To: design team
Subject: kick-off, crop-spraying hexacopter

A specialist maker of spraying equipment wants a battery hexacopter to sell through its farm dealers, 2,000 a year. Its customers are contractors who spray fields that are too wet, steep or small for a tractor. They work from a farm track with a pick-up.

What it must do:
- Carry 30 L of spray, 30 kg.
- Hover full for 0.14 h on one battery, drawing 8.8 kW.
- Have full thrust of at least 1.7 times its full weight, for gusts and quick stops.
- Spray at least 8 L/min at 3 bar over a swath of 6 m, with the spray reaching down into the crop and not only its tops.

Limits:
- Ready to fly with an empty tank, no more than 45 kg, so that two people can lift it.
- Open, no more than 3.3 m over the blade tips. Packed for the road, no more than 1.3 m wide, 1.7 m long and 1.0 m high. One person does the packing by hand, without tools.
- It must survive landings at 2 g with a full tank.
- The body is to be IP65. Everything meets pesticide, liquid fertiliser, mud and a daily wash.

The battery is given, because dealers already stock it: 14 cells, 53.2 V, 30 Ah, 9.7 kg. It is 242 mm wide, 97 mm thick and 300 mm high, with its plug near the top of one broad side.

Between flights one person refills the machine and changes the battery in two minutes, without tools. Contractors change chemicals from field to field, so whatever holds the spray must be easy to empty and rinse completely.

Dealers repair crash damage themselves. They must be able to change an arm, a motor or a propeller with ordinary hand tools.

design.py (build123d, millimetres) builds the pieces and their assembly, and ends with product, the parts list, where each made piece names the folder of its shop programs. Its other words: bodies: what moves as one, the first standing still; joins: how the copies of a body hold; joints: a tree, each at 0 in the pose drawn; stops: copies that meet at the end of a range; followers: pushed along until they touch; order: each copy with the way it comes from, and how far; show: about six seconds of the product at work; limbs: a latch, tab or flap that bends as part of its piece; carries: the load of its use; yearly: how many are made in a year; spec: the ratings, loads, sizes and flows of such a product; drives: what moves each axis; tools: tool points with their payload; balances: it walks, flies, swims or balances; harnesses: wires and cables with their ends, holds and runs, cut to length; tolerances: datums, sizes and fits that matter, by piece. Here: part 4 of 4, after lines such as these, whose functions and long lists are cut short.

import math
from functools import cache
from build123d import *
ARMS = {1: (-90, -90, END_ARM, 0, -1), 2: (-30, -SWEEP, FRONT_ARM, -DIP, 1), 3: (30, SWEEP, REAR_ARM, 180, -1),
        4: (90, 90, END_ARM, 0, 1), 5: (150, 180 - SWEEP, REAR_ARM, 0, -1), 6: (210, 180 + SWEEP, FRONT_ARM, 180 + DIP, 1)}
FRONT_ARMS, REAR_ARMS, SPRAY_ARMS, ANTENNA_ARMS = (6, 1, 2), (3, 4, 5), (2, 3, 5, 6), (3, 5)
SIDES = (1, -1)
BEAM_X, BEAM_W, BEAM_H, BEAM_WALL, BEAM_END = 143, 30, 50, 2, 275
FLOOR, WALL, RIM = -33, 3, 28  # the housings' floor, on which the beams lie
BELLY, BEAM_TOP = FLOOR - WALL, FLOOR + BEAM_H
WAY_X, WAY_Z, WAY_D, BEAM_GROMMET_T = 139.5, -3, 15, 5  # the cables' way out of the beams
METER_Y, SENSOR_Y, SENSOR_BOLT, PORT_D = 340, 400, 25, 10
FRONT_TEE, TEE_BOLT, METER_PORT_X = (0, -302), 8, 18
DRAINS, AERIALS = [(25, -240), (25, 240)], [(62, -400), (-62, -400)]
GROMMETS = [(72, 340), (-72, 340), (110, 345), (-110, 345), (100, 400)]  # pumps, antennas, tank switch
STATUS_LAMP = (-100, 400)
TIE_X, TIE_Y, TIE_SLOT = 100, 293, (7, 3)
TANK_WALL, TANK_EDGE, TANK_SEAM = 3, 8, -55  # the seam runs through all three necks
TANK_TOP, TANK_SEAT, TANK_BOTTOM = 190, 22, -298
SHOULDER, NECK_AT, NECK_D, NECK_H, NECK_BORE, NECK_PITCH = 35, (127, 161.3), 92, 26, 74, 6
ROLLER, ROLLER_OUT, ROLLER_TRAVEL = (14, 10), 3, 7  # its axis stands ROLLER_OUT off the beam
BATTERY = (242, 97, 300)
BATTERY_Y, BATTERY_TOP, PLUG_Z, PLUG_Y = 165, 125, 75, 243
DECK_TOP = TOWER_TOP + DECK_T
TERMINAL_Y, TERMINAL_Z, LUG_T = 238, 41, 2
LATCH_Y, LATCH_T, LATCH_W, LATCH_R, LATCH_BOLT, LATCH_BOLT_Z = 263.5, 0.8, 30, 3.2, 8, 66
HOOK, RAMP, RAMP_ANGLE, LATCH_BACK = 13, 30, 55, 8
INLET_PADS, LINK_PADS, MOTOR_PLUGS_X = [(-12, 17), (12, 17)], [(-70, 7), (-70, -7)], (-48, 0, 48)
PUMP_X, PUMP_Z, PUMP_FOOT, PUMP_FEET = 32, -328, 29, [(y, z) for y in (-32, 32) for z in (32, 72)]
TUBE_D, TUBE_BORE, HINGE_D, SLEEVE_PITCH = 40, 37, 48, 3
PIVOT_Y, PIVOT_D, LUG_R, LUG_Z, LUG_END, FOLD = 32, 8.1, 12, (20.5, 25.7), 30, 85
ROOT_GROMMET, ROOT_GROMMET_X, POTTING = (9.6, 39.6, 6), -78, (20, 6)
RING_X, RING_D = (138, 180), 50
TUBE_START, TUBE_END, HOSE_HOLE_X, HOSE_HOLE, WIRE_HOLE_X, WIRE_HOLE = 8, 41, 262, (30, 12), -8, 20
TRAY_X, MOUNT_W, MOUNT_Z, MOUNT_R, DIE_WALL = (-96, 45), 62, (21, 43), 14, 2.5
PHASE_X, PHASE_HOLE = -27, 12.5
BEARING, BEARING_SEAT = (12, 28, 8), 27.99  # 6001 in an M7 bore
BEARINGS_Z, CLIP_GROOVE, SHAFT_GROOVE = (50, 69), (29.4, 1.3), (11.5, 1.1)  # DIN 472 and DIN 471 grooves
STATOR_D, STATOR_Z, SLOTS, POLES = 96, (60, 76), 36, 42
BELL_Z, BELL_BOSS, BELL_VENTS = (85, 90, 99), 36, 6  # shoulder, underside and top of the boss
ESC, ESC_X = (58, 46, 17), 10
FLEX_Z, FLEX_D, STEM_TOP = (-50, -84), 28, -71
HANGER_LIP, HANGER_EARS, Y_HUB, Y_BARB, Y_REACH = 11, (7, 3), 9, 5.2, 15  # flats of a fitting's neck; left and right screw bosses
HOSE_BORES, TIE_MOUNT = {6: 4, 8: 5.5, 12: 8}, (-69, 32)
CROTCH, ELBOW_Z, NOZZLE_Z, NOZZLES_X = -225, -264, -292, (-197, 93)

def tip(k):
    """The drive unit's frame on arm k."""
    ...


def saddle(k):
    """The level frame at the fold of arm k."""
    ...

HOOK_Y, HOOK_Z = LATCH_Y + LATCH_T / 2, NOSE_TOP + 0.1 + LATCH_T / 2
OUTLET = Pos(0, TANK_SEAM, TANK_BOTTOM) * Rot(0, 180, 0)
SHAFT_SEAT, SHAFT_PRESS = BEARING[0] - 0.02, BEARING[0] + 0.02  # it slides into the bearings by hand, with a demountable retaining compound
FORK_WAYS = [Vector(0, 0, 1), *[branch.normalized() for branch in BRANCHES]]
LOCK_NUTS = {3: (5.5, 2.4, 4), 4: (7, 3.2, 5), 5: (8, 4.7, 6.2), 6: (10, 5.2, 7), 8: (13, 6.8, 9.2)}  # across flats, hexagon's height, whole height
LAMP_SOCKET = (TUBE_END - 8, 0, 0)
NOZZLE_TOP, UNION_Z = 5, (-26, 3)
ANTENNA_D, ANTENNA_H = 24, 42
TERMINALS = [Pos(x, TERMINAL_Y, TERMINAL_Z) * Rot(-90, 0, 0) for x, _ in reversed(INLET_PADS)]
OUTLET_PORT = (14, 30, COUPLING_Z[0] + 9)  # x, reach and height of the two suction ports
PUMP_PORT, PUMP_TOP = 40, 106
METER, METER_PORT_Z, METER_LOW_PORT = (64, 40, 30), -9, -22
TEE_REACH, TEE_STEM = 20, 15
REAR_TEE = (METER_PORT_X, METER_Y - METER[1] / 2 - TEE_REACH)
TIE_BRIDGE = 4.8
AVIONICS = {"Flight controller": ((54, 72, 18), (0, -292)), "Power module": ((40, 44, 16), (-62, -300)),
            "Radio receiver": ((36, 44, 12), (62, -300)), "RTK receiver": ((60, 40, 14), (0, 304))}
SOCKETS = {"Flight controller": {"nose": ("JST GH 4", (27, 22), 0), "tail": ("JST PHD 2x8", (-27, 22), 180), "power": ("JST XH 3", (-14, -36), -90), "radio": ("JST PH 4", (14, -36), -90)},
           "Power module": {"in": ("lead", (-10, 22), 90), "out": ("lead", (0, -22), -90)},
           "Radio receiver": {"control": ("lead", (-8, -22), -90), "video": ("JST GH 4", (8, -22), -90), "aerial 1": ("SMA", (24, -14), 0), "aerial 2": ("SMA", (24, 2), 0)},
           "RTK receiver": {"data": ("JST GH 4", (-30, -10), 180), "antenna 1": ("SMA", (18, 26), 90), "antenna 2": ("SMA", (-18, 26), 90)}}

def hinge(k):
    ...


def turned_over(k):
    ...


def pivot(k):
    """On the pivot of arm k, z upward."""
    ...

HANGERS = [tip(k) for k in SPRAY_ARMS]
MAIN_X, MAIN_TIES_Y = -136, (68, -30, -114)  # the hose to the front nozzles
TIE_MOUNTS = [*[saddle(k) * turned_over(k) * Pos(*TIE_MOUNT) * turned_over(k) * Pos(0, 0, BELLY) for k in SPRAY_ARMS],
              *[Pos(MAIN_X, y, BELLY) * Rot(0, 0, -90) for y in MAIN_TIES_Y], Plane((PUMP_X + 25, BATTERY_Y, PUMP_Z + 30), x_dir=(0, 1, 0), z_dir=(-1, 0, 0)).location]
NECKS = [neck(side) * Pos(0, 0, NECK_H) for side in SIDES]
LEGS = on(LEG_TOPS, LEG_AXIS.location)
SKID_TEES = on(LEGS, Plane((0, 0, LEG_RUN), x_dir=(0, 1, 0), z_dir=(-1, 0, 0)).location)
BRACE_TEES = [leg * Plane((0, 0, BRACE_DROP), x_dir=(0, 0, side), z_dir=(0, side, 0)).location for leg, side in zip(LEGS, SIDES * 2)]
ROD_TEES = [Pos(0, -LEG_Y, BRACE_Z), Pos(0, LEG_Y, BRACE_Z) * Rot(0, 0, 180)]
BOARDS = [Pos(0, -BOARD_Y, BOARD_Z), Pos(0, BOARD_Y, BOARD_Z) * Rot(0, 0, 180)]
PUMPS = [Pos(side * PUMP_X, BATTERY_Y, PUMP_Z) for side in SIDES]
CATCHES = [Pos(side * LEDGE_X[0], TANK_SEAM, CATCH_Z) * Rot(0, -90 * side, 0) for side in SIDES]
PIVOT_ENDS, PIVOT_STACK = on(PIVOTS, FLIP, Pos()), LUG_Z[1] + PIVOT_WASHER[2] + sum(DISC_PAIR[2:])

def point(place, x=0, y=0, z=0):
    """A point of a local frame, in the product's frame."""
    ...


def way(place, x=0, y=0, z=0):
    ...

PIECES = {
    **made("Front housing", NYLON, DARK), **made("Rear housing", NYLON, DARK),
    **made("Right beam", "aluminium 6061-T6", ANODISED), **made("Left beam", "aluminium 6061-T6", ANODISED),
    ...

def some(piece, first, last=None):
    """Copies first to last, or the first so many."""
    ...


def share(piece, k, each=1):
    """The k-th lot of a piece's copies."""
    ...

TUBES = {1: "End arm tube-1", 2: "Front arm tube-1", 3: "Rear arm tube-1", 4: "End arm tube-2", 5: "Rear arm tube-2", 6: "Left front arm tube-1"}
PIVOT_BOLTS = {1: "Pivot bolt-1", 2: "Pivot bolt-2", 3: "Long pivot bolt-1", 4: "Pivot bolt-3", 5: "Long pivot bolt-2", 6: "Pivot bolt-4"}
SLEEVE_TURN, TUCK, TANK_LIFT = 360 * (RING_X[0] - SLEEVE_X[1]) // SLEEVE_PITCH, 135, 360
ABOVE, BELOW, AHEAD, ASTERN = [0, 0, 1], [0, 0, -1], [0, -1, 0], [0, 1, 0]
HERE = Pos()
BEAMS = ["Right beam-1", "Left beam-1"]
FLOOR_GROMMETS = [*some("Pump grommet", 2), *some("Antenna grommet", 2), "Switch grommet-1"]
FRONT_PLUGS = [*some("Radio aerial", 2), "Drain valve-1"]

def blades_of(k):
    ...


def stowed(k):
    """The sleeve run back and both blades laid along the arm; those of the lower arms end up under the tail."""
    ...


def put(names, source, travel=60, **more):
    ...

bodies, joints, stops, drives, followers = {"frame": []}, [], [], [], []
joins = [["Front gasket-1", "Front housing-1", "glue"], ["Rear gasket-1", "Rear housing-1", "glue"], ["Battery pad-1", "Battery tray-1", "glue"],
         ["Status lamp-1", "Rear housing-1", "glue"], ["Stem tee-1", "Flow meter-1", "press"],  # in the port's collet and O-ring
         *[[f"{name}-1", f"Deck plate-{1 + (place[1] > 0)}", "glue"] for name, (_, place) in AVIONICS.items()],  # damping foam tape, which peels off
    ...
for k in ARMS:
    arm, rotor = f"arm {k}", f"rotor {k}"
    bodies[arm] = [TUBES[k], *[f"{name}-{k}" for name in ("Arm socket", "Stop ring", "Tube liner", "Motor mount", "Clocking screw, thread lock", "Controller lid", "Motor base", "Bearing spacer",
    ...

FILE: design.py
for n, k in enumerate(SPRAY_ARMS, 1):
    bodies[f"arm {k}"] += [*[f"{name}-{n}" for name in ("Hanger adapter", "Flexible root", "Hanger left", "Hanger right", "Hose cartridge", "Hose fork", "Hose grommet")],
                           *[copy for name in ("Nozzle", "Hose clamp", "Hanger screw, thread lock") for copy in share(name, n, 2)], *share("Shell screw", n, 4)]
    joins += [[f"Flexible root-{n}", f"Hanger adapter-{n}", "clamp"], [f"Flexible root-{n}", f"Hanger left-{n}", "clamp"], [f"Hose grommet-{n}", TUBES[k], "snap"],
              [f"Tie mount-{n}", "Front housing-1" if k in FRONT_ARMS else "Rear housing-1", "glue"],
              *[[name, f"Flexible root-{n}", "clamp"] for name in share("Hose clamp", n, 2)]]

# The tank stands on its pads, and lifts out past the two catches.
bodies |= {"tank": ["Tank-1", *some("Strainer", 2)], "outlet": ["Tank outlet-1"]}
joints += [{"name": "tank", "type": "slide", "on": "frame", "moves": "tank", "at": point(HERE, 0, TANK_SEAM), "axis": ABOVE, "range": [0, TANK_LIFT], "comes_out": True,
            "holds_by": ["Catch roller-1", "Tank-1"]},
           {"name": "outlet", "type": "screw", "on": "tank", "moves": "outlet", "at": point(OUTLET), "axis": BELOW, "pitch": NECK_PITCH, "range": [0, 1080],
            "after": {"tank": TANK_LIFT}, "comes_out": True}]
stops.append({"joint": "tank", "at": 0, "between": ["Tank-1", "Tank pad-1"]})
for n in (1, 2):
    bodies |= {f"cap {n}": [f"Tank cap-{n}", f"Cap gasket-{n}", f"Cap vent-{n}"], f"pump {n}": [f"Pump shaft-{n}"], f"catch {n}": [f"Catch roller-{n}"]}
    joins += [[f"Cap vent-{n}", f"Tank cap-{n}", "snap"], [f"Cap gasket-{n}", f"Tank cap-{n}", "press"], [f"Strainer-{n}", "Tank-1", "rests"], [f"Tank pad-{n}", BEAMS[n - 1], "glue"]]
    joints += [{"name": f"cap {n}", "type": "screw", "on": "tank", "moves": f"cap {n}", "at": point(NECKS[n - 1]), "axis": way(NECKS[n - 1], z=1),
                "pitch": NECK_PITCH, "range": [0, 1260], "comes_out": True},
               {"name": f"pump {n}", "type": "hinge", "on": "frame", "moves": f"pump {n}", "at": point(PUMPS[n - 1], z=60), "axis": ABOVE},
               {"name": f"catch {n}", "type": "slide", "on": "frame", "moves": f"catch {n}", "at": point(CATCHES[n - 1]), "axis": way(CATCHES[n - 1], z=-1), "range": [0, ROLLER_TRAVEL]}]
    followers.append({"joint": f"catch {n}", "between": [f"Catch roller-{n}", "Tank-1"], "toward": -1})
    drives.append({"joint": f"pump {n}", "by": [f"Pump-{n}", f"Pump shaft-{n}"], "rated": 0.13, "peak": 0.3, "speed": 3500 * 6})

bodies["battery"] = ["Battery-1"]
LATCH_ROOT = LATCH_BOLT_Z + 6
limbs = [{"name": "latch", "of": "Battery latch-1", "box": [[-LATCH_W, HOOK_Y - RAMP, LATCH_ROOT], [LATCH_W, HOOK_Y + RAMP, HOOK_Z + RAMP]],
          "at": point(HERE, 0, HOOK_Y, LATCH_ROOT), "axis": [-1, 0, 0], "range": [0, LATCH_BACK]}]
joints.append({"name": "battery", "type": "slide", "on": "frame", "moves": "battery", "at": point(HERE, 0, BATTERY_Y), "axis": ABOVE, "range": [0, BATTERY[2]],
               "after": {"latch": LATCH_BACK}, "comes_out": True, "holds_by": "hand"})  # seated, the latch hooks over it
stops.append({"joint": "battery", "at": 0, "between": ["Battery-1", "Battery pad-1"]})

# Order of assembly: frame, arm roots, landing gear, arms, spray gear, electrics, covers, tank, propellers, battery.
order = [{"put": ["Rear housing-1"]}]
for n, side in enumerate(SIDES, 1):
    order += [{"group": f"beam {n}", "steps": [{"put": [BEAMS[n - 1]]}, put([f"Tank catch-{n}", f"Catch roller-{n}"], [-side, 0, 0], 30),
                                               put(share("Catch rivet", n, 2), [-side, 0, 0], 15),
                                               put(f"Tank keeper-{n}", BELOW, 20), put(share("Keeper rivet", n, 2), BELOW, 15),
                                               put(f"Beam grommet-{n}", AHEAD, 15), put(f"Beam grommet-{n + 2}", ASTERN, 15)]}, put(f"@beam {n}", ABOVE, 80)]
order += [put("Front housing-1", BELOW, 80), put(some("Insert", 16), ABOVE, 20), put(some("Crush tube", 14) + some("Root seal", 6) + some("Saddle limiter", 24), ABOVE)]
for k in ARMS:
    order += [put(f"Arm root-{k}", way(tip(k), 1), 110), put(f"Root grommet-{k}", way(tip(k), -1), 34), put(f"Root cap-{k}", ABOVE), put(f"Retaining screw, thread lock-{k}", ABOVE, 20),
              put(share("Saddle washer", k, 4), BELOW, 10), put(share("Saddle bolt, thread lock", k, 4), BELOW)]
order += [put(["Front bridge-1", "Rear bridge-1"], ABOVE, 30), put(some("Bridge screw, thread lock", 12), ABOVE, 30), put("Battery tray-1", ABOVE, 240), put("Divider-1", ABOVE, 120),
          put(some("Leg socket", 4) + some("Tie mount", 7), BELOW), put(some("Floor limiter", 6) + some("Leg limiter", 8), BELOW, 15),
          put(some("Leg bolt", 6) + some("Beam bolt", 8), ABOVE, 90), put(some("Beam washer", 14), BELOW, 20), put(some("Beam nut", 14), BELOW, 20),
          {"put": some("Beam sealant", 4), "in_place": "poured"}]  # gunned
for n, leg in enumerate(LEGS, 1):
    order += [put(f"Leg-{n}", way(leg, z=1)), put(f"Leg screw-{n}", way(leg, y=-1), 45), put(f"Leg nut-{n}", way(leg, y=1), 15)]
tees = 0
for piece, frames, tubes in (("Skid tee half", SKID_TEES, {"Skid-1": 0, "Skid-2": 1}), ("Brace tee half", BRACE_TEES, {"Brace-1": 0, "Brace-2": 2}), ("Rod tee half", ROD_TEES, {"Tie rod-1": 0})):
    order += [put(f"{piece}-{2 * n}", way(frame, z=-1), 30) for n, frame in enumerate(frames, 1)]
    order += [put(name, way(frames[n], z=1), 30) for name, n in tubes.items()]
    for n, frame in enumerate(frames, 1):
        tees += 1
        order += [put(f"{piece}-{2 * n - 1}", way(frame, z=1), 30), put(share("Tee screw", tees, 2), way(frame, z=1), 30), put(share("Tee nut", tees, 2), way(frame, z=-1), 15)]
for n, frame in enumerate(SKID_TEES, 1):
    order += [put(share("Tee cross screw", n, 2), way(frame, z=1), 45), put(share("Tee cross nut", n, 2), way(frame, z=-1), 15)]
order += [put(["Foot-1", "Foot-3"], AHEAD), put(["Foot-2", "Foot-4"], ASTERN), put("Tank coupling-1", ABOVE, 20), put(some("Coupling screw", 2), BELOW, 30)]
for k in ARMS:
    out = way(tip(k), 1)
    order += [{"group": f"boom {k}", "steps": [{"put": [TUBES[k]]}, put(f"Arm socket-{k}", way(tip(k), -1), 110), put(f"Lock sleeve-{k}", out, ARMS[k][2]), put(f"Stop ring-{k}", out, ARMS[k][2]),
                                               put(f"Tube liner-{k}", out, 100)]},
              put(f"@boom {k}", out, 90), put(share("Friction washer", k, 2), way(hinge(k), y=1), 30),
              *[put(f"{name}-{2 * k - (z < 0)}", way(pivot(k), z=z), 10) for name in ("Pivot washer", "Pivot disc springs") for z in SIDES],
              put(PIVOT_BOLTS[k], way(pivot(k), z=-1), 90), put(f"Pivot nut-{k}", way(pivot(k), z=1), 25),
              put(f"Motor mount-{k}", out, 150), put([f"Clocking screw, thread lock-{k}", *share("Pinch screw, thread lock", k, 4)], way(tip(k), y=1), 45),
              put(f"Speed controller-{k}", ABOVE, 30), put(f"Arm lamp-{k}", out, 20)]
    # The motor is built, balanced and run on the bench. The shaft is pressed into the bare bell, and then slides into the bearings.
    lower, upper = ([f"Bearing inner ring-{n}", f"Bearing outer ring-{n}"] for n in (2 * k - 1, 2 * k))
    order += [{"group": f"bell {k}", "steps": [{"put": [f"Bell-{k}"]}, put(f"Motor shaft-{k}", BELOW, 30), put(f"Bell circlip-{k}", ABOVE, 10), put(f"Motor rotor-{k}", BELOW, 20)]},
              {"group": f"motor {k}", "steps": [{"put": [f"Motor base-{k}"]}, put(lower, ABOVE, 40), put(f"Bearing spacer-{k}", ABOVE, 40), put(upper, ABOVE, 40), put(f"Bore circlip-{k}", ABOVE, 20),
                                                put(f"Phase grommet-{k}", ABOVE, 40), put(f"Motor stator-{k}", ABOVE), {"put": [f"Phase sealant-{k}"], "in_place": "poured"},
                                                put(f"Bearing spring washer-{k}", ABOVE, 20), put(f"@bell {k}", ABOVE), put(f"Shaft circlip-{k}", BELOW, 20), put(f"Controller lid-{k}", BELOW, 30)]},
              put(f"@motor {k}", ABOVE, 30), put(share("Motor screw, thread lock", k, 4), BELOW, 45), put(share("Lid screw, thread lock", k, 2), ABOVE, 30),
              {"put": [f"Root sealant-{k}"], "in_place": "poured"}]
for n, k in enumerate(SPRAY_ARMS, 1):
    open_side = way(tip(k), y=-1)
    order += [put(f"Hose grommet-{n}", way(saddle(k) * turned_over(k), y=1), 15),
              put(f"Hanger adapter-{n}", BELOW, 20), put(share("Hanger screw, thread lock", n, 2), BELOW, 40), put(f"Flexible root-{n}", BELOW, 30), put(share("Hose clamp", n, 2), BELOW, 50),
              {"group": f"hanger {n}", "steps": [{"put": [f"Hanger left-{n}"]}, put([f"Hose cartridge-{n}", *share("Nozzle", n, 2), f"Hose fork-{n}"], open_side, 30),
                                                 put(f"Hanger right-{n}", open_side, 20), put(share("Shell screw", n, 4), open_side, 20)]}, put(f"@hanger {n}", BELOW, 30)]
order += [put([*FLOOR_GROMMETS, *FRONT_PLUGS, "Drain valve-2"], BELOW, 20), put(["Camera-1", "Radar-1", "Flow meter-1", "Status lamp-1", "Hose tee-1"], BELOW, 20), put("Stem tee-1", AHEAD, 25),
          put(some("Floor screw", 8), ABOVE, 80)]
for n in (1, 2):
    order += [{"group": f"pump {n}", "steps": [{"put": [f"Pump bracket-{n}"]}, put([f"Pump-{n}", f"Pump shaft-{n}"], [1, 0, 0], 30),
                                               put(share("Pump screw", n, 4), [1, 0, 0], 70), put(share("Pump nut", n, 4), [-1, 0, 0], 15)]}, put(f"@pump {n}", ASTERN, 120)]
order += [put(some("Bracket screw", 4), ABOVE, 30), put(some("Bracket nut", 4), BELOW, 15), put("Battery pad-1", ABOVE, 300), put(some("Tank pad", 2), ABOVE, 20), put("Tie mount-8", [1, 0, 0], 20),
          *[step for n in (1, 2) for step in ({"group": f"board {n}", "steps": [{"put": [f"Distribution board-{n}"]}]}, put(f"@board {n}", ABOVE, 70))],
          put(some("Board screw", 12), ABOVE, 70), put(some("Deck plate", 1), ABOVE, 30), put(some("Cover standoff", 2), ABOVE, 30),
          {"group": "rear deck", "steps": [{"put": ["Deck plate-2"]}, put("Battery socket-1", ABOVE, 20), put(some("Socket screw", 2), ABOVE, 80), put(some("Deck nut", 2), BELOW, 20),
                                           put("Battery latch-1", ASTERN, 20), put(some("Latch screw, thread lock", 2), ASTERN, 20)]},
          put("@rear deck", ABOVE, 30), put(some("Deck screw", 4), ABOVE, 30), put(some("Terminal screw, thread lock", 2), ASTERN, 50),
          put(some("Antenna", 2), ABOVE, 30), put([f"{name}-1" for name in AVIONICS], ABOVE, 30),
          put(["Front gasket-1", "Rear gasket-1"], ABOVE, 200), put("Front cover-1", ABOVE, 250),
          {"group": "rear cover", "steps": [{"put": ["Rear cover-1"]}, put("Socket seal-1", BELOW, 80)]}, put("@rear cover", ABOVE, 250),
          put(some("Cover sealing washer", 12), ABOVE, 80), put(some("Cover screw", 10), ABOVE, 80), put(some("Cover knob", 2), ABOVE, 30),
          {"group": "tank", "steps": [{"put": ["Tank-1"]}, put("Tank outlet-1", BELOW, 18, lead=NECK_PITCH, at=point(OUTLET))]},
          put("@tank", ABOVE, 450, aside={f"Catch roller-{n}": [side * ROLLER_TRAVEL, 0, 0] for n, side in enumerate(SIDES, 1)})]
for n, place in enumerate(NECKS, 1):
    order += [put(f"Strainer-{n}", way(place, z=1), 80),
              {"group": f"cap {n}", "steps": [{"put": [f"Tank cap-{n}"]}, put(f"Cap gasket-{n}", way(place, z=-1), 30), put(f"Cap vent-{n}", way(place, z=1), 20)]},
              put(f"@cap {n}", way(place, z=1), 24, lead=NECK_PITCH, at=point(place))]
for k in ARMS:
    washers = share("Thrust washer", k, 4)
    order += [{"group": f"blade {n}", "steps": [{"put": [name]}, put(f"Blade bush-{n}", ABOVE, 20)]} for n, name in enumerate(blades_of(k), 2 * k - 1)]
    order += [{"group": f"propeller {k}", "steps": [{"put": [f"Blade holder-{2 * k - 1}"]}, put(washers[::2], ABOVE, 20), *[put(f"@blade {n}", ABOVE, 30) for n in (2 * k - 1, 2 * k)],
                                                    put(washers[1::2], ABOVE, 20), put(share("Wave washer", k, 2), ABOVE, 20), put(f"Blade holder-{2 * k}", ABOVE, 20),
                                                    put(share("Shoulder screw", k, 2), ABOVE, 45),
                                                    put(share("Shoulder washer", k, 2), BELOW, 20), put(share("Shoulder nut", k, 2), BELOW, 20)]},
              put(f"@propeller {k}", ABOVE, 30), put(share("Holder screw, thread lock", k, 4), ABOVE, 45)]
order.append(put("Battery-1", ABOVE, 400))

SPRAYING = {**{f"rotor {k}": ARMS[k][4] * 1440 for k in ARMS}, "pump 1": 1440, "pump 2": 1440}
STOWED = {joint: SPRAYING.get(joint, 0) + value for k in ARMS for joint, value in stowed(k).items()}
show = [{"move": SPRAYING, "seconds": 3, "steady": True}, {"move": STOWED, "seconds": 1},
        *[{"move": {f"fold {k}": FOLD for k in arms}, "seconds": 1} for arms in (FRONT_ARMS, REAR_ARMS)]]

# Wiring
# VBAT: 53.2 V from the battery through its fuse and the socket's anti-spark switch, 165 A hovering full on 8.8 kW and 177 A on the present 9.4 kW, to the rear board; half of it, 82 or 88 A, through the link to the front board.
# The heavy leads are soldered to the boards on the bench, and end in ring lugs and bullet plugs.
# AUX1, AUX2: VBAT behind 5 A fuses. At the tail they feed the pumps (1.1 A each), at the nose the power module (0.25 A).
# +5V: 5 A from the power module, of which 2 A are drawn; the flight controller hands it on to radio, camera, RTK receiver, radar and flow meter.
# SGND: the return of +5V and of all signals. It meets GND in the power module only; the inputs of speed controllers and pumps are opto-isolated.
# Rotor k: speed controller k, 100 A, by harness "Arm k" (27 A hovering on 8.8 kW, 29 A on 9.4 kW, 76 A for seconds; throttle M1 to M3) and "Phases k". It is sensorless, has no brake, and feeds "Lamp k".
# Pump n: its own driver, by harness "Pump n" (AUXn and PUMPn). Tank switch, status lamp and sensors reach the flight controller by "Tail link".
# Stop: the radio, with two aerials under the nose, disarms all six controllers through the flight controller; lifting the battery isolates them.
# Spiral wrap keeps the leads of both aerials and of the camera off the cut edge of the front bridge's window.

TANK_IN, BOARDS_IN, DECKS_IN = "Tie mount-8", "Board screw-12", "RTK receiver-1"
LINK_PLUG = (30, -286, 9)
X, Y, Z = Vector(1, 0, 0), Vector(0, 1, 0), Vector(0, 0, 1)


def points(place, *spots):
    return [point(place, *spot) for spot in spots]


def end_on(copy, by, place, at, out, row=None, **more):
    return {"on": copy, "by": by, "at": point(place, *at), "out": way(place, *out), **({"row": way(place, *row)} if row else {}), **more}


def board_end(n, ref, **more):
    return {"board": f"Distribution board-{n}", "ref": f"J{ref}", "keyed": "numbered sleeves, as printed on the board", **more}


def case_end(name, socket, **more):
    plug, at, bearing = SOCKETS[name][socket]
    size, place = AVIONICS[name]
    return end_on(f"{name}-1", plug, Pos(*place, DECK_TOP + size[2] / 2) * Pos(*at) * Rot(0, 0, bearing), (0, 0, 0), X, Y, **more)


def tie(n, d):
    """A cable tie that draws a bundle of this diameter onto tie mount n."""
    return {"tie": f"Tie mount-{n}", "at": point(TIE_MOUNTS[n - 1], z=-TIE_BRIDGE - d / 2), "along": way(TIE_MOUNTS[n - 1], 1)}


def run(name, *stations):
    """Ends, holds and points in turn, with the free lengths put in."""
    lengths, via = iter(FREE_LENGTHS.get(name, ())), []
    for station in stations[:-1]:
        via += [station, next(lengths, 0)] if isinstance(station, str) else [station]
    return [*via, stations[-1]]


def lead(name, after, a, b, via, wires, cover=None, holds=None):
    """A harness with two ends. wires: net, pin at each end, size and colour, amps."""
    stations = run(name, "a", *via, "b")
    return {"name": name, "after": after, "ends": {"a": a, "b": b}, "holds": holds or {}, "runs": [{"via": stations, "cover": cover} if cover else stations],
            "wires": [[net, f"a.{first}", f"b.{second}", kind, amps] for net, first, second, kind, amps in wires]}


def line(name, after, a, b, via, kind, d, holds=None, cover=None):
    """A hose or a ready-made cable."""
    stations = run(name, "a", *via, "b")
    return {"name": name, "after": after, "ends": {"a": a, "b": b}, "holds": holds or {}, "runs": [{"via": stations, "cover": cover} if cover else stations],
            "cables": [{"kind": kind, "d": d, "from": "a", "to": "b"}]}


def hose(name, a, b, via, d, holds=None, after=TANK_IN):
    return line(name, after, a, b, via, f"black PU hose {d}x{HOSE_BORES[d]}", d, holds)


def sensor_wires(first, second, amps):
    return [("+5V", 1, 1, "AWG26 red silicone", amps), (first, 2, 2, "AWG26 white silicone", 0.02), (second, 3, 3, "AWG26 green silicone", 0.02),
            ("SGND", 4, 4, "AWG26 black silicone", amps)]


def signal_pair(net, amps, ground="SGND"):
    return [(net, 1, 1, "AWG26 white silicone", amps), (ground, 2, 2, "AWG26 black silicone", amps)]


def power_pair(size, amps):
    return [("VBAT", 1, 1, f"{size} red silicone", amps), ("GND", 2, 2, f"{size} black silicone", amps)]


def floor_grommet(n):
    """Grommet n grips and seals its cable."""
    return {"by": FLOOR_GROMMETS[n - 1], "at": point(Pos(*GROMMETS[n - 1]), z=BELLY + WALL / 2), "along": ABOVE}


def link_plug(side, mate):
    """One half of the pair of 7 mm bullet plugs in the nose, for 150 A, and 230 A for 10 s."""
    return {"by": "bullet", "at": point(HERE, *LINK_PLUG), "out": [side, 0, 0], "row": ASTERN, "pitch": 11, "amps": 150, "mm2": 14, "mates": mate, "after": BOARDS_IN}


def bridge_tie(side, end, d):
    return {"tie": "Rear bridge-1" if end > 0 else "Front bridge-1", "at": point(HERE, side * TIE_X, end * (TIE_Y + 2 - 0.4 * d), BEAM_TOP - d / 2 - 0.1), "along": [side * end, 0, 0]}


FREE_LENGTHS = {
    "Aerial 1": [215], "Aerial 2": [305], "Antenna 1": [150, 105, 145], "Antenna 2": [150, 105, 145], "Arm 1": [592], "Arm 1 power": [148], "Arm 1 throttle": [253], "Arm 2": [832],
    "Arm 2 power": [80], "Arm 2 throttle": [178], "Arm 3": [757], "Arm 3 power": [158], "Arm 3 throttle": [273], "Arm 4": [592], "Arm 4 power": [148], "Arm 4 throttle": [253],
    "Arm 5": [757], "Arm 5 power": [158], "Arm 5 throttle": [248], "Arm 6": [832], "Arm 6 power": [80], "Arm 6 throttle": [203], "Battery": [50], "Camera": [150],
    "Controller supply": [80], "Delivery 1": [325], "Delivery 2": [325], "Flow meter": [125], "Front main": [330, 99, 85, 260], "Inner branch 2": [203], "Inner branch 3": [203],
    "Inner branch 5": [203], "Inner branch 6": [203], "Lamp 1": [60], "Lamp 2": [60], "Lamp 3": [60], "Lamp 4": [60], "Lamp 5": [60], "Lamp 6": [60], "Module supply": [80],
    "Nose link": [100], "Nose pigtail": [110], "Nozzles 2": [110, 295, 580], "Nozzles 3": [185, 294, 505], "Nozzles 5": [215, 294, 505], "Nozzles 6": [110, 295, 580],
    "Outer branch 2": [104], "Outer branch 3": [104], "Outer branch 5": [104], "Outer branch 6": [104], "Phases 1": [160], "Phases 2": [160], "Phases 3": [160], "Phases 4": [160],
    "Phases 5": [160], "Phases 6": [160], "Power link": [67, 646, 58], "Pump 1": [275], "Pump 1 power": [130], "Pump 1 speed": [205], "Pump 2": [275], "Pump 2 power": [185],
    "Pump 2 speed": [150], "RTK": [95], "Radar": [170], "Radio": [70], "Status lamp": [190], "Stem 2": [114], "Stem 3": [114], "Stem 5": [114], "Stem 6": [114], "Suction 1": [154],
    "Suction 2": [154], "Tail link": [93, 815], "Tank switch": [240, 385, 300]}
harnesses = []
for k in ARMS:
    n, slot = (1, FRONT_ARMS.index(k)) if k in FRONT_ARMS else (2, REAR_ARMS.index(k))
    controller, under = f"Speed controller-{k}", MOUNT_Z[0] + 3
    outlet = tip(k) * Pos(WIRE_HOLE_X - 2, 0, under)
    harnesses.append({
        "name": f"Arm {k}", "after": controller,
        "ends": {"power": board_end(n, 3 + slot, after=BOARDS_IN, fitted_in_place=True), "throttle": board_end(n, 8 + slot, after=BOARDS_IN),
                 "drive": end_on(controller, "lead", outlet, (0, 0, 0), -Z, pins=dict(zip("1234", points(outlet, (0, -2.5), (0, 2.5), (3, -0.7), (3, 0.7)))))},
        "holds": {"root": {"by": f"Root grommet-{k}", "at": point(saddle(k), ROOT_GROMMET_X + ROOT_GROMMET[2] / 2), "along": way(saddle(k), 1)}},
        "runs": [run(f"Arm {k} power", "power", "root"),
                 {"via": run(f"Arm {k} throttle", "throttle", *points(BOARDS[n - 1], (24 + 6 * slot, 16, 22), (MOTOR_PLUGS_X[slot] * 0.8, -40, 17)), "root"), "cover": "bonded"},
                 {"via": run(f"Arm {k}", "root", point(hinge(k), 0, 0, 0), point(tip(k), -60, 0, 2), "drive"), "cover": "braid"}],
        "wires": [["GND", "power.1", "drive.1", "AWG12 black silicone", 27], ["VBAT", "power.2", "drive.2", "AWG12 red silicone", 27],
                  [f"M{slot + 1}", "throttle.1", "drive.3", "AWG26 white silicone", 0.02], ["SGND", "throttle.2", "drive.4", "AWG26 black silicone", 0.02]]})
    harnesses.append(lead(f"Lamp {k}", controller, end_on(controller, "lead", tip(k), (WIRE_HOLE_X + 6, 0, under), -Z, Y),
                          end_on(f"Arm lamp-{k}", "JST PH 2", tip(k), LAMP_SOCKET, -X, Y), [point(tip(k), 10, 9, -4)], signal_pair("LAMP", 0.2, "GND")))
    winding = tip(k) * Pos(PHASE_X, 0, STATOR_Z[1] - 2)
    harnesses.append(lead(f"Phases {k}", f"Motor stator-{k}",
                          end_on(f"Motor stator-{k}", "lead", winding, (0, 0, 0), -Z, pins={phase: point(winding * Rot(0, 0, 120 * i), 4.4) for i, phase in enumerate("UVW")}),
                          end_on(controller, "bullet", tip(k), (ESC_X - ESC[0] / 2, -14, under + 9), -X, Y, pitch=6, mm2=4, amps=80),
                          points(tip(k), (-42, 6, 29.5), (-65, 12, 32), (-82, 0, 36), (-66, -13, 34)),
                          [(phase, phase, pin, f"AWG12 {colour} silicone", 33) for pin, (phase, colour) in enumerate(zip("UVW", ("orange", "yellow", "blue")), 1)]))

for n, side in enumerate(SIDES, 1):
    harnesses.append({
        "name": f"Pump {n}", "after": BOARDS_IN,
        "ends": {"pump": end_on(f"Pump-{n}", "lead", HERE, (side * PUMP_X, BATTERY_Y + 22, PUMP_Z + 96), Y, X),
                 "power": board_end(2, 5 + n, fitted_in_place=True), "speed": board_end(2, 10 + n, fitted_in_place=True)},
        "holds": {"fork": floor_grommet(n)},
        "runs": [{"via": run(f"Pump {n}", "pump", *points(HERE, (side * 42, 240, -205), (side * 66, 325, -90)), "fork"), "cover": "sleeve"},
                 run(f"Pump {n} power", "fork", *points(HERE, (side * 55, 320, 8), (14 + side * 22, 280, 14)), "power"),
                 {"via": run(f"Pump {n} speed", "fork", *points(HERE, (side * 50 - 10, 315, 4), (side * 18 - 42, 275, 8), (side * 8 - 54, 246, 6)), "speed"), "cover": "bonded"}],
        "wires": [["GND", "pump.1", "power.1", "AWG20 black silicone", 1.1], [f"AUX{n}", "pump.2", "power.2", "AWG20 red silicone", 1.1],
                  [f"PUMP{n}", "pump.3", "speed.1", "AWG26 white silicone", 0.02], ["SGND", "pump.4", "speed.2", "AWG26 black silicone", 0.02]]})
    k = ANTENNA_ARMS[n - 1]
    x, y, _ = pivot(k).position
    harnesses.append(line(f"Antenna {n}", DECKS_IN, end_on(f"Antenna-{n}", "lead", HERE, (x, y - ANTENNA_D / 2, PIVOT_STACK + LOCK_NUTS[8][2] + 6), -Y),
                          case_end("RTK receiver", f"antenna {n}", fitted_in_place=True),
                          [*points(HERE, (side * 254, 326, 15), (side * 246, 325, -28)), "belly", point(HERE, side * 126, 341, -52), "floor",
                           *points(HERE, (side * 92, 356, -4), (side * 46, 368, 26))], "coax RG178", 1.8,
                          {"belly": {"by": "tape", "on": "Rear housing-1", "at": point(HERE, side * 192, 322, BELLY - 1), "along": [-side, 0, 0]}, "floor": floor_grommet(n + 2)}))
    harnesses.append(line(f"Aerial {n}", DECKS_IN, end_on(f"Radio aerial-{n}", "lead", HERE, (*AERIALS[n - 1], FLOOR + 1.5), Z), case_end("Radio receiver", f"aerial {n}"),
                          points(HERE, (side * 45, -380, -8), (side * 30, -364, 20), (60, -352, 34 + 5 * n), (108 + 10 * n, -335, 32 + 2 * n)), "coax RG178", 1.8, cover="spiral"))
    harnesses.append(hose(f"Suction {n}", end_on("Tank coupling-1", "fitting", HERE, (side * OUTLET_PORT[0], TANK_SEAM + OUTLET_PORT[1], OUTLET_PORT[2]), Y),
                          end_on(f"Pump-{n}", "fitting", HERE, (side * PUMP_X, BATTERY_Y - PUMP_PORT, PUMP_Z), -Y), [], 12))
    harnesses.append(hose(f"Delivery {n}", end_on(f"Pump-{n}", "fitting", HERE, (side * PUMP_X, BATTERY_Y + PUMP_PORT, PUMP_Z), Y),
                          end_on("Flow meter-1", "fitting", HERE, (side * METER_PORT_X, METER_Y, BELLY - METER[2]), -Z), [point(HERE, side * 24, 290, -240)], 12))

HOSE_Z = BELLY + METER_PORT_Z
harnesses.append(hose("Front main", end_on("Flow meter-1", "fitting", HERE, (-METER_PORT_X, METER_Y - METER[1] / 2, BELLY + METER_LOW_PORT), -Y),
                      end_on("Hose tee-1", "fitting", Pos(*FRONT_TEE, HOSE_Z), (0, TEE_REACH, 0), Y),
                      [*points(HERE, (-55, 283, -58), (-112, 262, -54), (MAIN_X, 215, -47), (MAIN_X, 150, -46)), "aft", "mid", "fore",
                       *points(HERE, (MAIN_X + 1, -190, -47), (-100, -240, -45), (-35, -255, -45))], 8, {"aft": tie(5, 8), "mid": tie(6, 8), "fore": tie(7, 8)}))
for n, k in enumerate(SPRAY_ARMS, 1):
    (tee, at), side = ("Stem tee-1", REAR_TEE) if k in REAR_ARMS else ("Hose tee-1", FRONT_TEE), 1 if k < 4 else -1
    fold = 1 if ARMS[k][3] < 90 else -1  # the side of the arm that its pivot is on
    flank = saddle(k) * turned_over(k)
    harnesses.append(hose(f"Nozzles {k}", end_on(tee, "fitting", Pos(*at, HOSE_Z), (side * TEE_REACH, 0, 0), side * X, after=TANK_IN),
                          end_on(f"Hose cartridge-{n}", "fitting", tip(k), (0, 0, STEM_TOP + UNION_Z[1]), Z, after=f"@hanger {n}"),
                          ["body", point(pivot(k), z=-PIVOT_STACK - 14), point(saddle(k), 80, fold * 28, -26), point(flank, RING_X[1] - 10, 29), "arm",
                           *points(flank, (HOSE_HOLE_X, 19), (HOSE_HOLE_X + 50, 6, -fold * 10)), *points(tip(k), (-45, 0, -6), (-5, 0, -22))], 6,
                          {"body": tie(n, 6), "arm": {"tie": TUBES[k], "at": point(flank, RING_X[1] + 22, TUBE_D / 2 + 3.2), "along": way(flank, 1)}}, f"Hanger adapter-{n}"))
    stem, *branches = (end_on(f"Hose fork-{n}", "fitting", tip(k) * Pos(0, 0, CROTCH), out * Y_REACH, out) for out in FORK_WAYS)
    harnesses.append(hose(f"Stem {k}", end_on(f"Hose cartridge-{n}", "fitting", tip(k), (0, 0, STEM_TOP + UNION_Z[0]), -Z), stem, [], 6, after=f"Hose fork-{n}"))
    for name, branch, nozzle, x in zip(("Inner", "Outer"), branches, share("Nozzle", n, 2), NOZZLES_X):
        harnesses.append(hose(f"{name} branch {k}", branch, end_on(nozzle, "fitting", tip(k), (x, 0, NOZZLE_Z + NOZZLE_TOP), Z),
                              [point(tip(k), 0.75 * x, 0, CROTCH + 0.75 * (ELBOW_Z - CROTCH))], 6, after=f"Hose fork-{n}"))

LINK_NETS = ["M1", "+5V", "M2", "A1", "M3", "A2", "PUMP1", "B1", "PUMP2", "B2", "EMPTY", "C1", "STATUS", "C2", "SGND", "SGND"]
harnesses += [
    lead("Battery", "Distribution board-2",
         end_on("Battery socket-1", "ring M6", HERE, (0, TERMINAL_Y, TERMINAL_Z), -Z, Y, pins={str(n): point(place) for n, place in enumerate(TERMINALS, 1)}, after="Terminal screw, thread lock-1"),
         board_end(2, 1, out=ABOVE), [], power_pair("AWG2", 165)),

    lead("Power link", "@board 2", board_end(2, 2, out=ABOVE, after="Distribution board-2"), link_plug(1, "Nose pigtail.b"),
         [point(HERE, 72, 280, 6), "aft", *points(HERE, (WAY_X, BEAM_END, WAY_Z), (WAY_X - 1.5, 130, -12), (WAY_X - 1.5, 0, -17), (WAY_X - 1.5, -110, -17), (WAY_X, -BEAM_END, WAY_Z)), "fore"], power_pair("AWG6", 82), "braid",
         {"aft": bridge_tie(1, 1, 15), "fore": bridge_tie(1, -1, 15)}),
    lead("Nose pigtail", "Distribution board-1", board_end(1, 2, out=ABOVE), link_plug(-1, "Power link.b"), [point(HERE, -46, -276, 9)], power_pair("AWG6", 82)),
    {"name": "Tail link", "after": BOARDS_IN, "ends": {"a": board_end(2, 18), "b": case_end("Flight controller", "tail", after=DECKS_IN)},
     "holds": {"aft": bridge_tie(-1, 1, 6.4)},
     "runs": [run("Tail link", "a", *points(HERE, (-62, 258, 12), (-72, 284, 13)), "aft",
                  *points(HERE, (-WAY_X, BEAM_END, WAY_Z), (-WAY_X, 0, -18), (-WAY_X, -110, -18), (-WAY_X, -BEAM_END, WAY_Z), (-146, -312, 14), (-128, -296, 46), (-76, -268, 44)), "b")],
     "cables": [{"kind": "16x0.14 cable", "d": 6.4, "from": "a", "to": "b",
                 "cores": [[net, str(pin), str(pin), {"+5V": "red", "SGND": "black"}.get(net, "white"), {"+5V": 0.7, "SGND": 0.4, "STATUS": 0.1}.get(net, 0.02)]
                           for pin, net in enumerate(LINK_NETS, 1)]}]},
    lead("Nose link", BOARDS_IN, board_end(1, 18), case_end("Flight controller", "nose", after=DECKS_IN), points(HERE, (60, -248, 6), (74, -254, 21), (58, -265, 32)),
         [(LINK_NETS[pin - 1], pin, n, f"AWG26 {colour} silicone", 0.02) for n, (pin, colour) in enumerate(((1, "white"), (3, "yellow"), (5, "green"), (15, "black")), 1)]),
    lead("Module supply", BOARDS_IN, case_end("Power module", "in", after=DECKS_IN), board_end(1, 7), points(HERE, (-73, -260, 22), (-55, -248, 12)),
         [("GND", 1, 1, "AWG20 black silicone", 0.25), ("AUX2", 2, 2, "AWG20 red silicone", 0.25)]),
    lead("Controller supply", DECKS_IN, case_end("Power module", "out"), case_end("Flight controller", "power"), [point(HERE, -38, -350, 30)],
         [("+5V", 1, 1, "AWG22 red silicone", 2), ("SENSE", 2, 2, "AWG22 white silicone", 0.01), ("SGND", 3, 3, "AWG22 black silicone", 2)]),
    lead("Radio", DECKS_IN, case_end("Radio receiver", "control"), case_end("Flight controller", "radio"), [point(HERE, 34, -348, 30)], sensor_wires("TX>RX", "RX>TX", 0.6), "twisted"),
    lead("Camera", DECKS_IN, end_on("Camera-1", "lead", HERE, (0, -SENSOR_Y, FLOOR + 2), Z, X), case_end("Radio receiver", "video"),
         points(HERE, (8, -380, -10), (24, -358, 22), (58, -352, 32)), sensor_wires("D+", "D-", 0.2), "twisted, spiral"),
    lead("RTK", BOARDS_IN, case_end("RTK receiver", "data", after=DECKS_IN), board_end(2, 17), points(HERE, (-62, 282, 31), (-72, 263, 21)), sensor_wires("C1", "C2", 0.3), "sleeve"),
    lead("Radar", BOARDS_IN, end_on("Radar-1", "lead", HERE, (0, SENSOR_Y, FLOOR + 2), Z, X), board_end(2, 15, fitted_in_place=True),
         points(HERE, (-18, 385, -18), (-24, 300, -4), (-33, 274, 0)), sensor_wires("A1", "A2", 0.3), "sleeve"),
    lead("Flow meter", BOARDS_IN, end_on("Flow meter-1", "lead", HERE, (0, METER_Y, FLOOR + 2), Z, X), board_end(2, 16, fitted_in_place=True),
         points(HERE, (-18, 334, -20), (-32, 305, -2), (-48, 274, 1)), sensor_wires("B1", "B2", 0.03), "sleeve"),
    lead("Status lamp", BOARDS_IN, end_on("Status lamp-1", "lead", HERE, (*STATUS_LAMP, FLOOR + 2), Z, X), board_end(2, 14),
         points(HERE, (-94, 380, -20), (-92, 305, -16), (-82, 246, -4)), signal_pair("STATUS", 0.1), "bonded"),
    lead("Tank switch", BOARDS_IN, end_on("Tank coupling-1", "lead", HERE, (25, TANK_SEAM, PUMP_Z), X, Y), board_end(2, 13, fitted_in_place=True),
         [*points(HERE, (42, -30, -320), (55, 90, -302)), "pump", *points(HERE, (66, 250, -250), (96, 385, -80)), "floor",
          *points(HERE, (70, 375, 4), (-20, 310, 12), (-74, 275, 4), (-72, 246, 0))], signal_pair("EMPTY", 0.01), "sleeve",
         {"pump": tie(8, 2.8), "floor": floor_grommet(5)})]

product = {
    "name": "Agricultural crop spraying hexacopter drone, 30 L",
    "yearly": 2000,
    "pieces": PIECES, "bodies": bodies, "joins": joins, "joints": joints, "stops": stops, "followers": followers, "limbs": limbs, "drives": drives, "order": order, "harnesses": harnesses,
    "tools": [{"on": "Tank-1", "at": point(HERE, 0, TANK_SEAM, TANK_TOP), "payload_kg": 30}],
    "carries": [{"on": ["Tank-1"], "newtons": 300}],
    "balances": True,
    "tolerances": {"Motor shaft": {"features": [{"at": [SHAFT_SEAT / 2, 0, STATOR_Z[0]], "size": "js6"}, {"at": [SHAFT_PRESS / 2, 0, BELL_Z[1]], "size": "js6"}]},
                   "Motor base": {"features": [{"at": [BEARING_SEAT / 2, 0, BEARINGS_Z[1]], "size": "JS7"}]},
                   "Bell": {"features": [{"at": [BEARING[0] / 2, 0, BELL_Z[1]], "size": "JS6"}]}},
    "show": show,
    "spec": {"grams": 34000,
             "volts": 53.2, "watts": 8800, "run_hours": 0.14, "ip": 65,  # hovering full; the IP number is the body's
             "flows": [{"of": "water", "bar": 3, "in": point(HANGERS[0], z=STEM_TOP), "out": point(HANGERS[0], x, 0, NOZZLE_Z - 55), "bore": 3.5} for x in NOZZLES_X]},
}
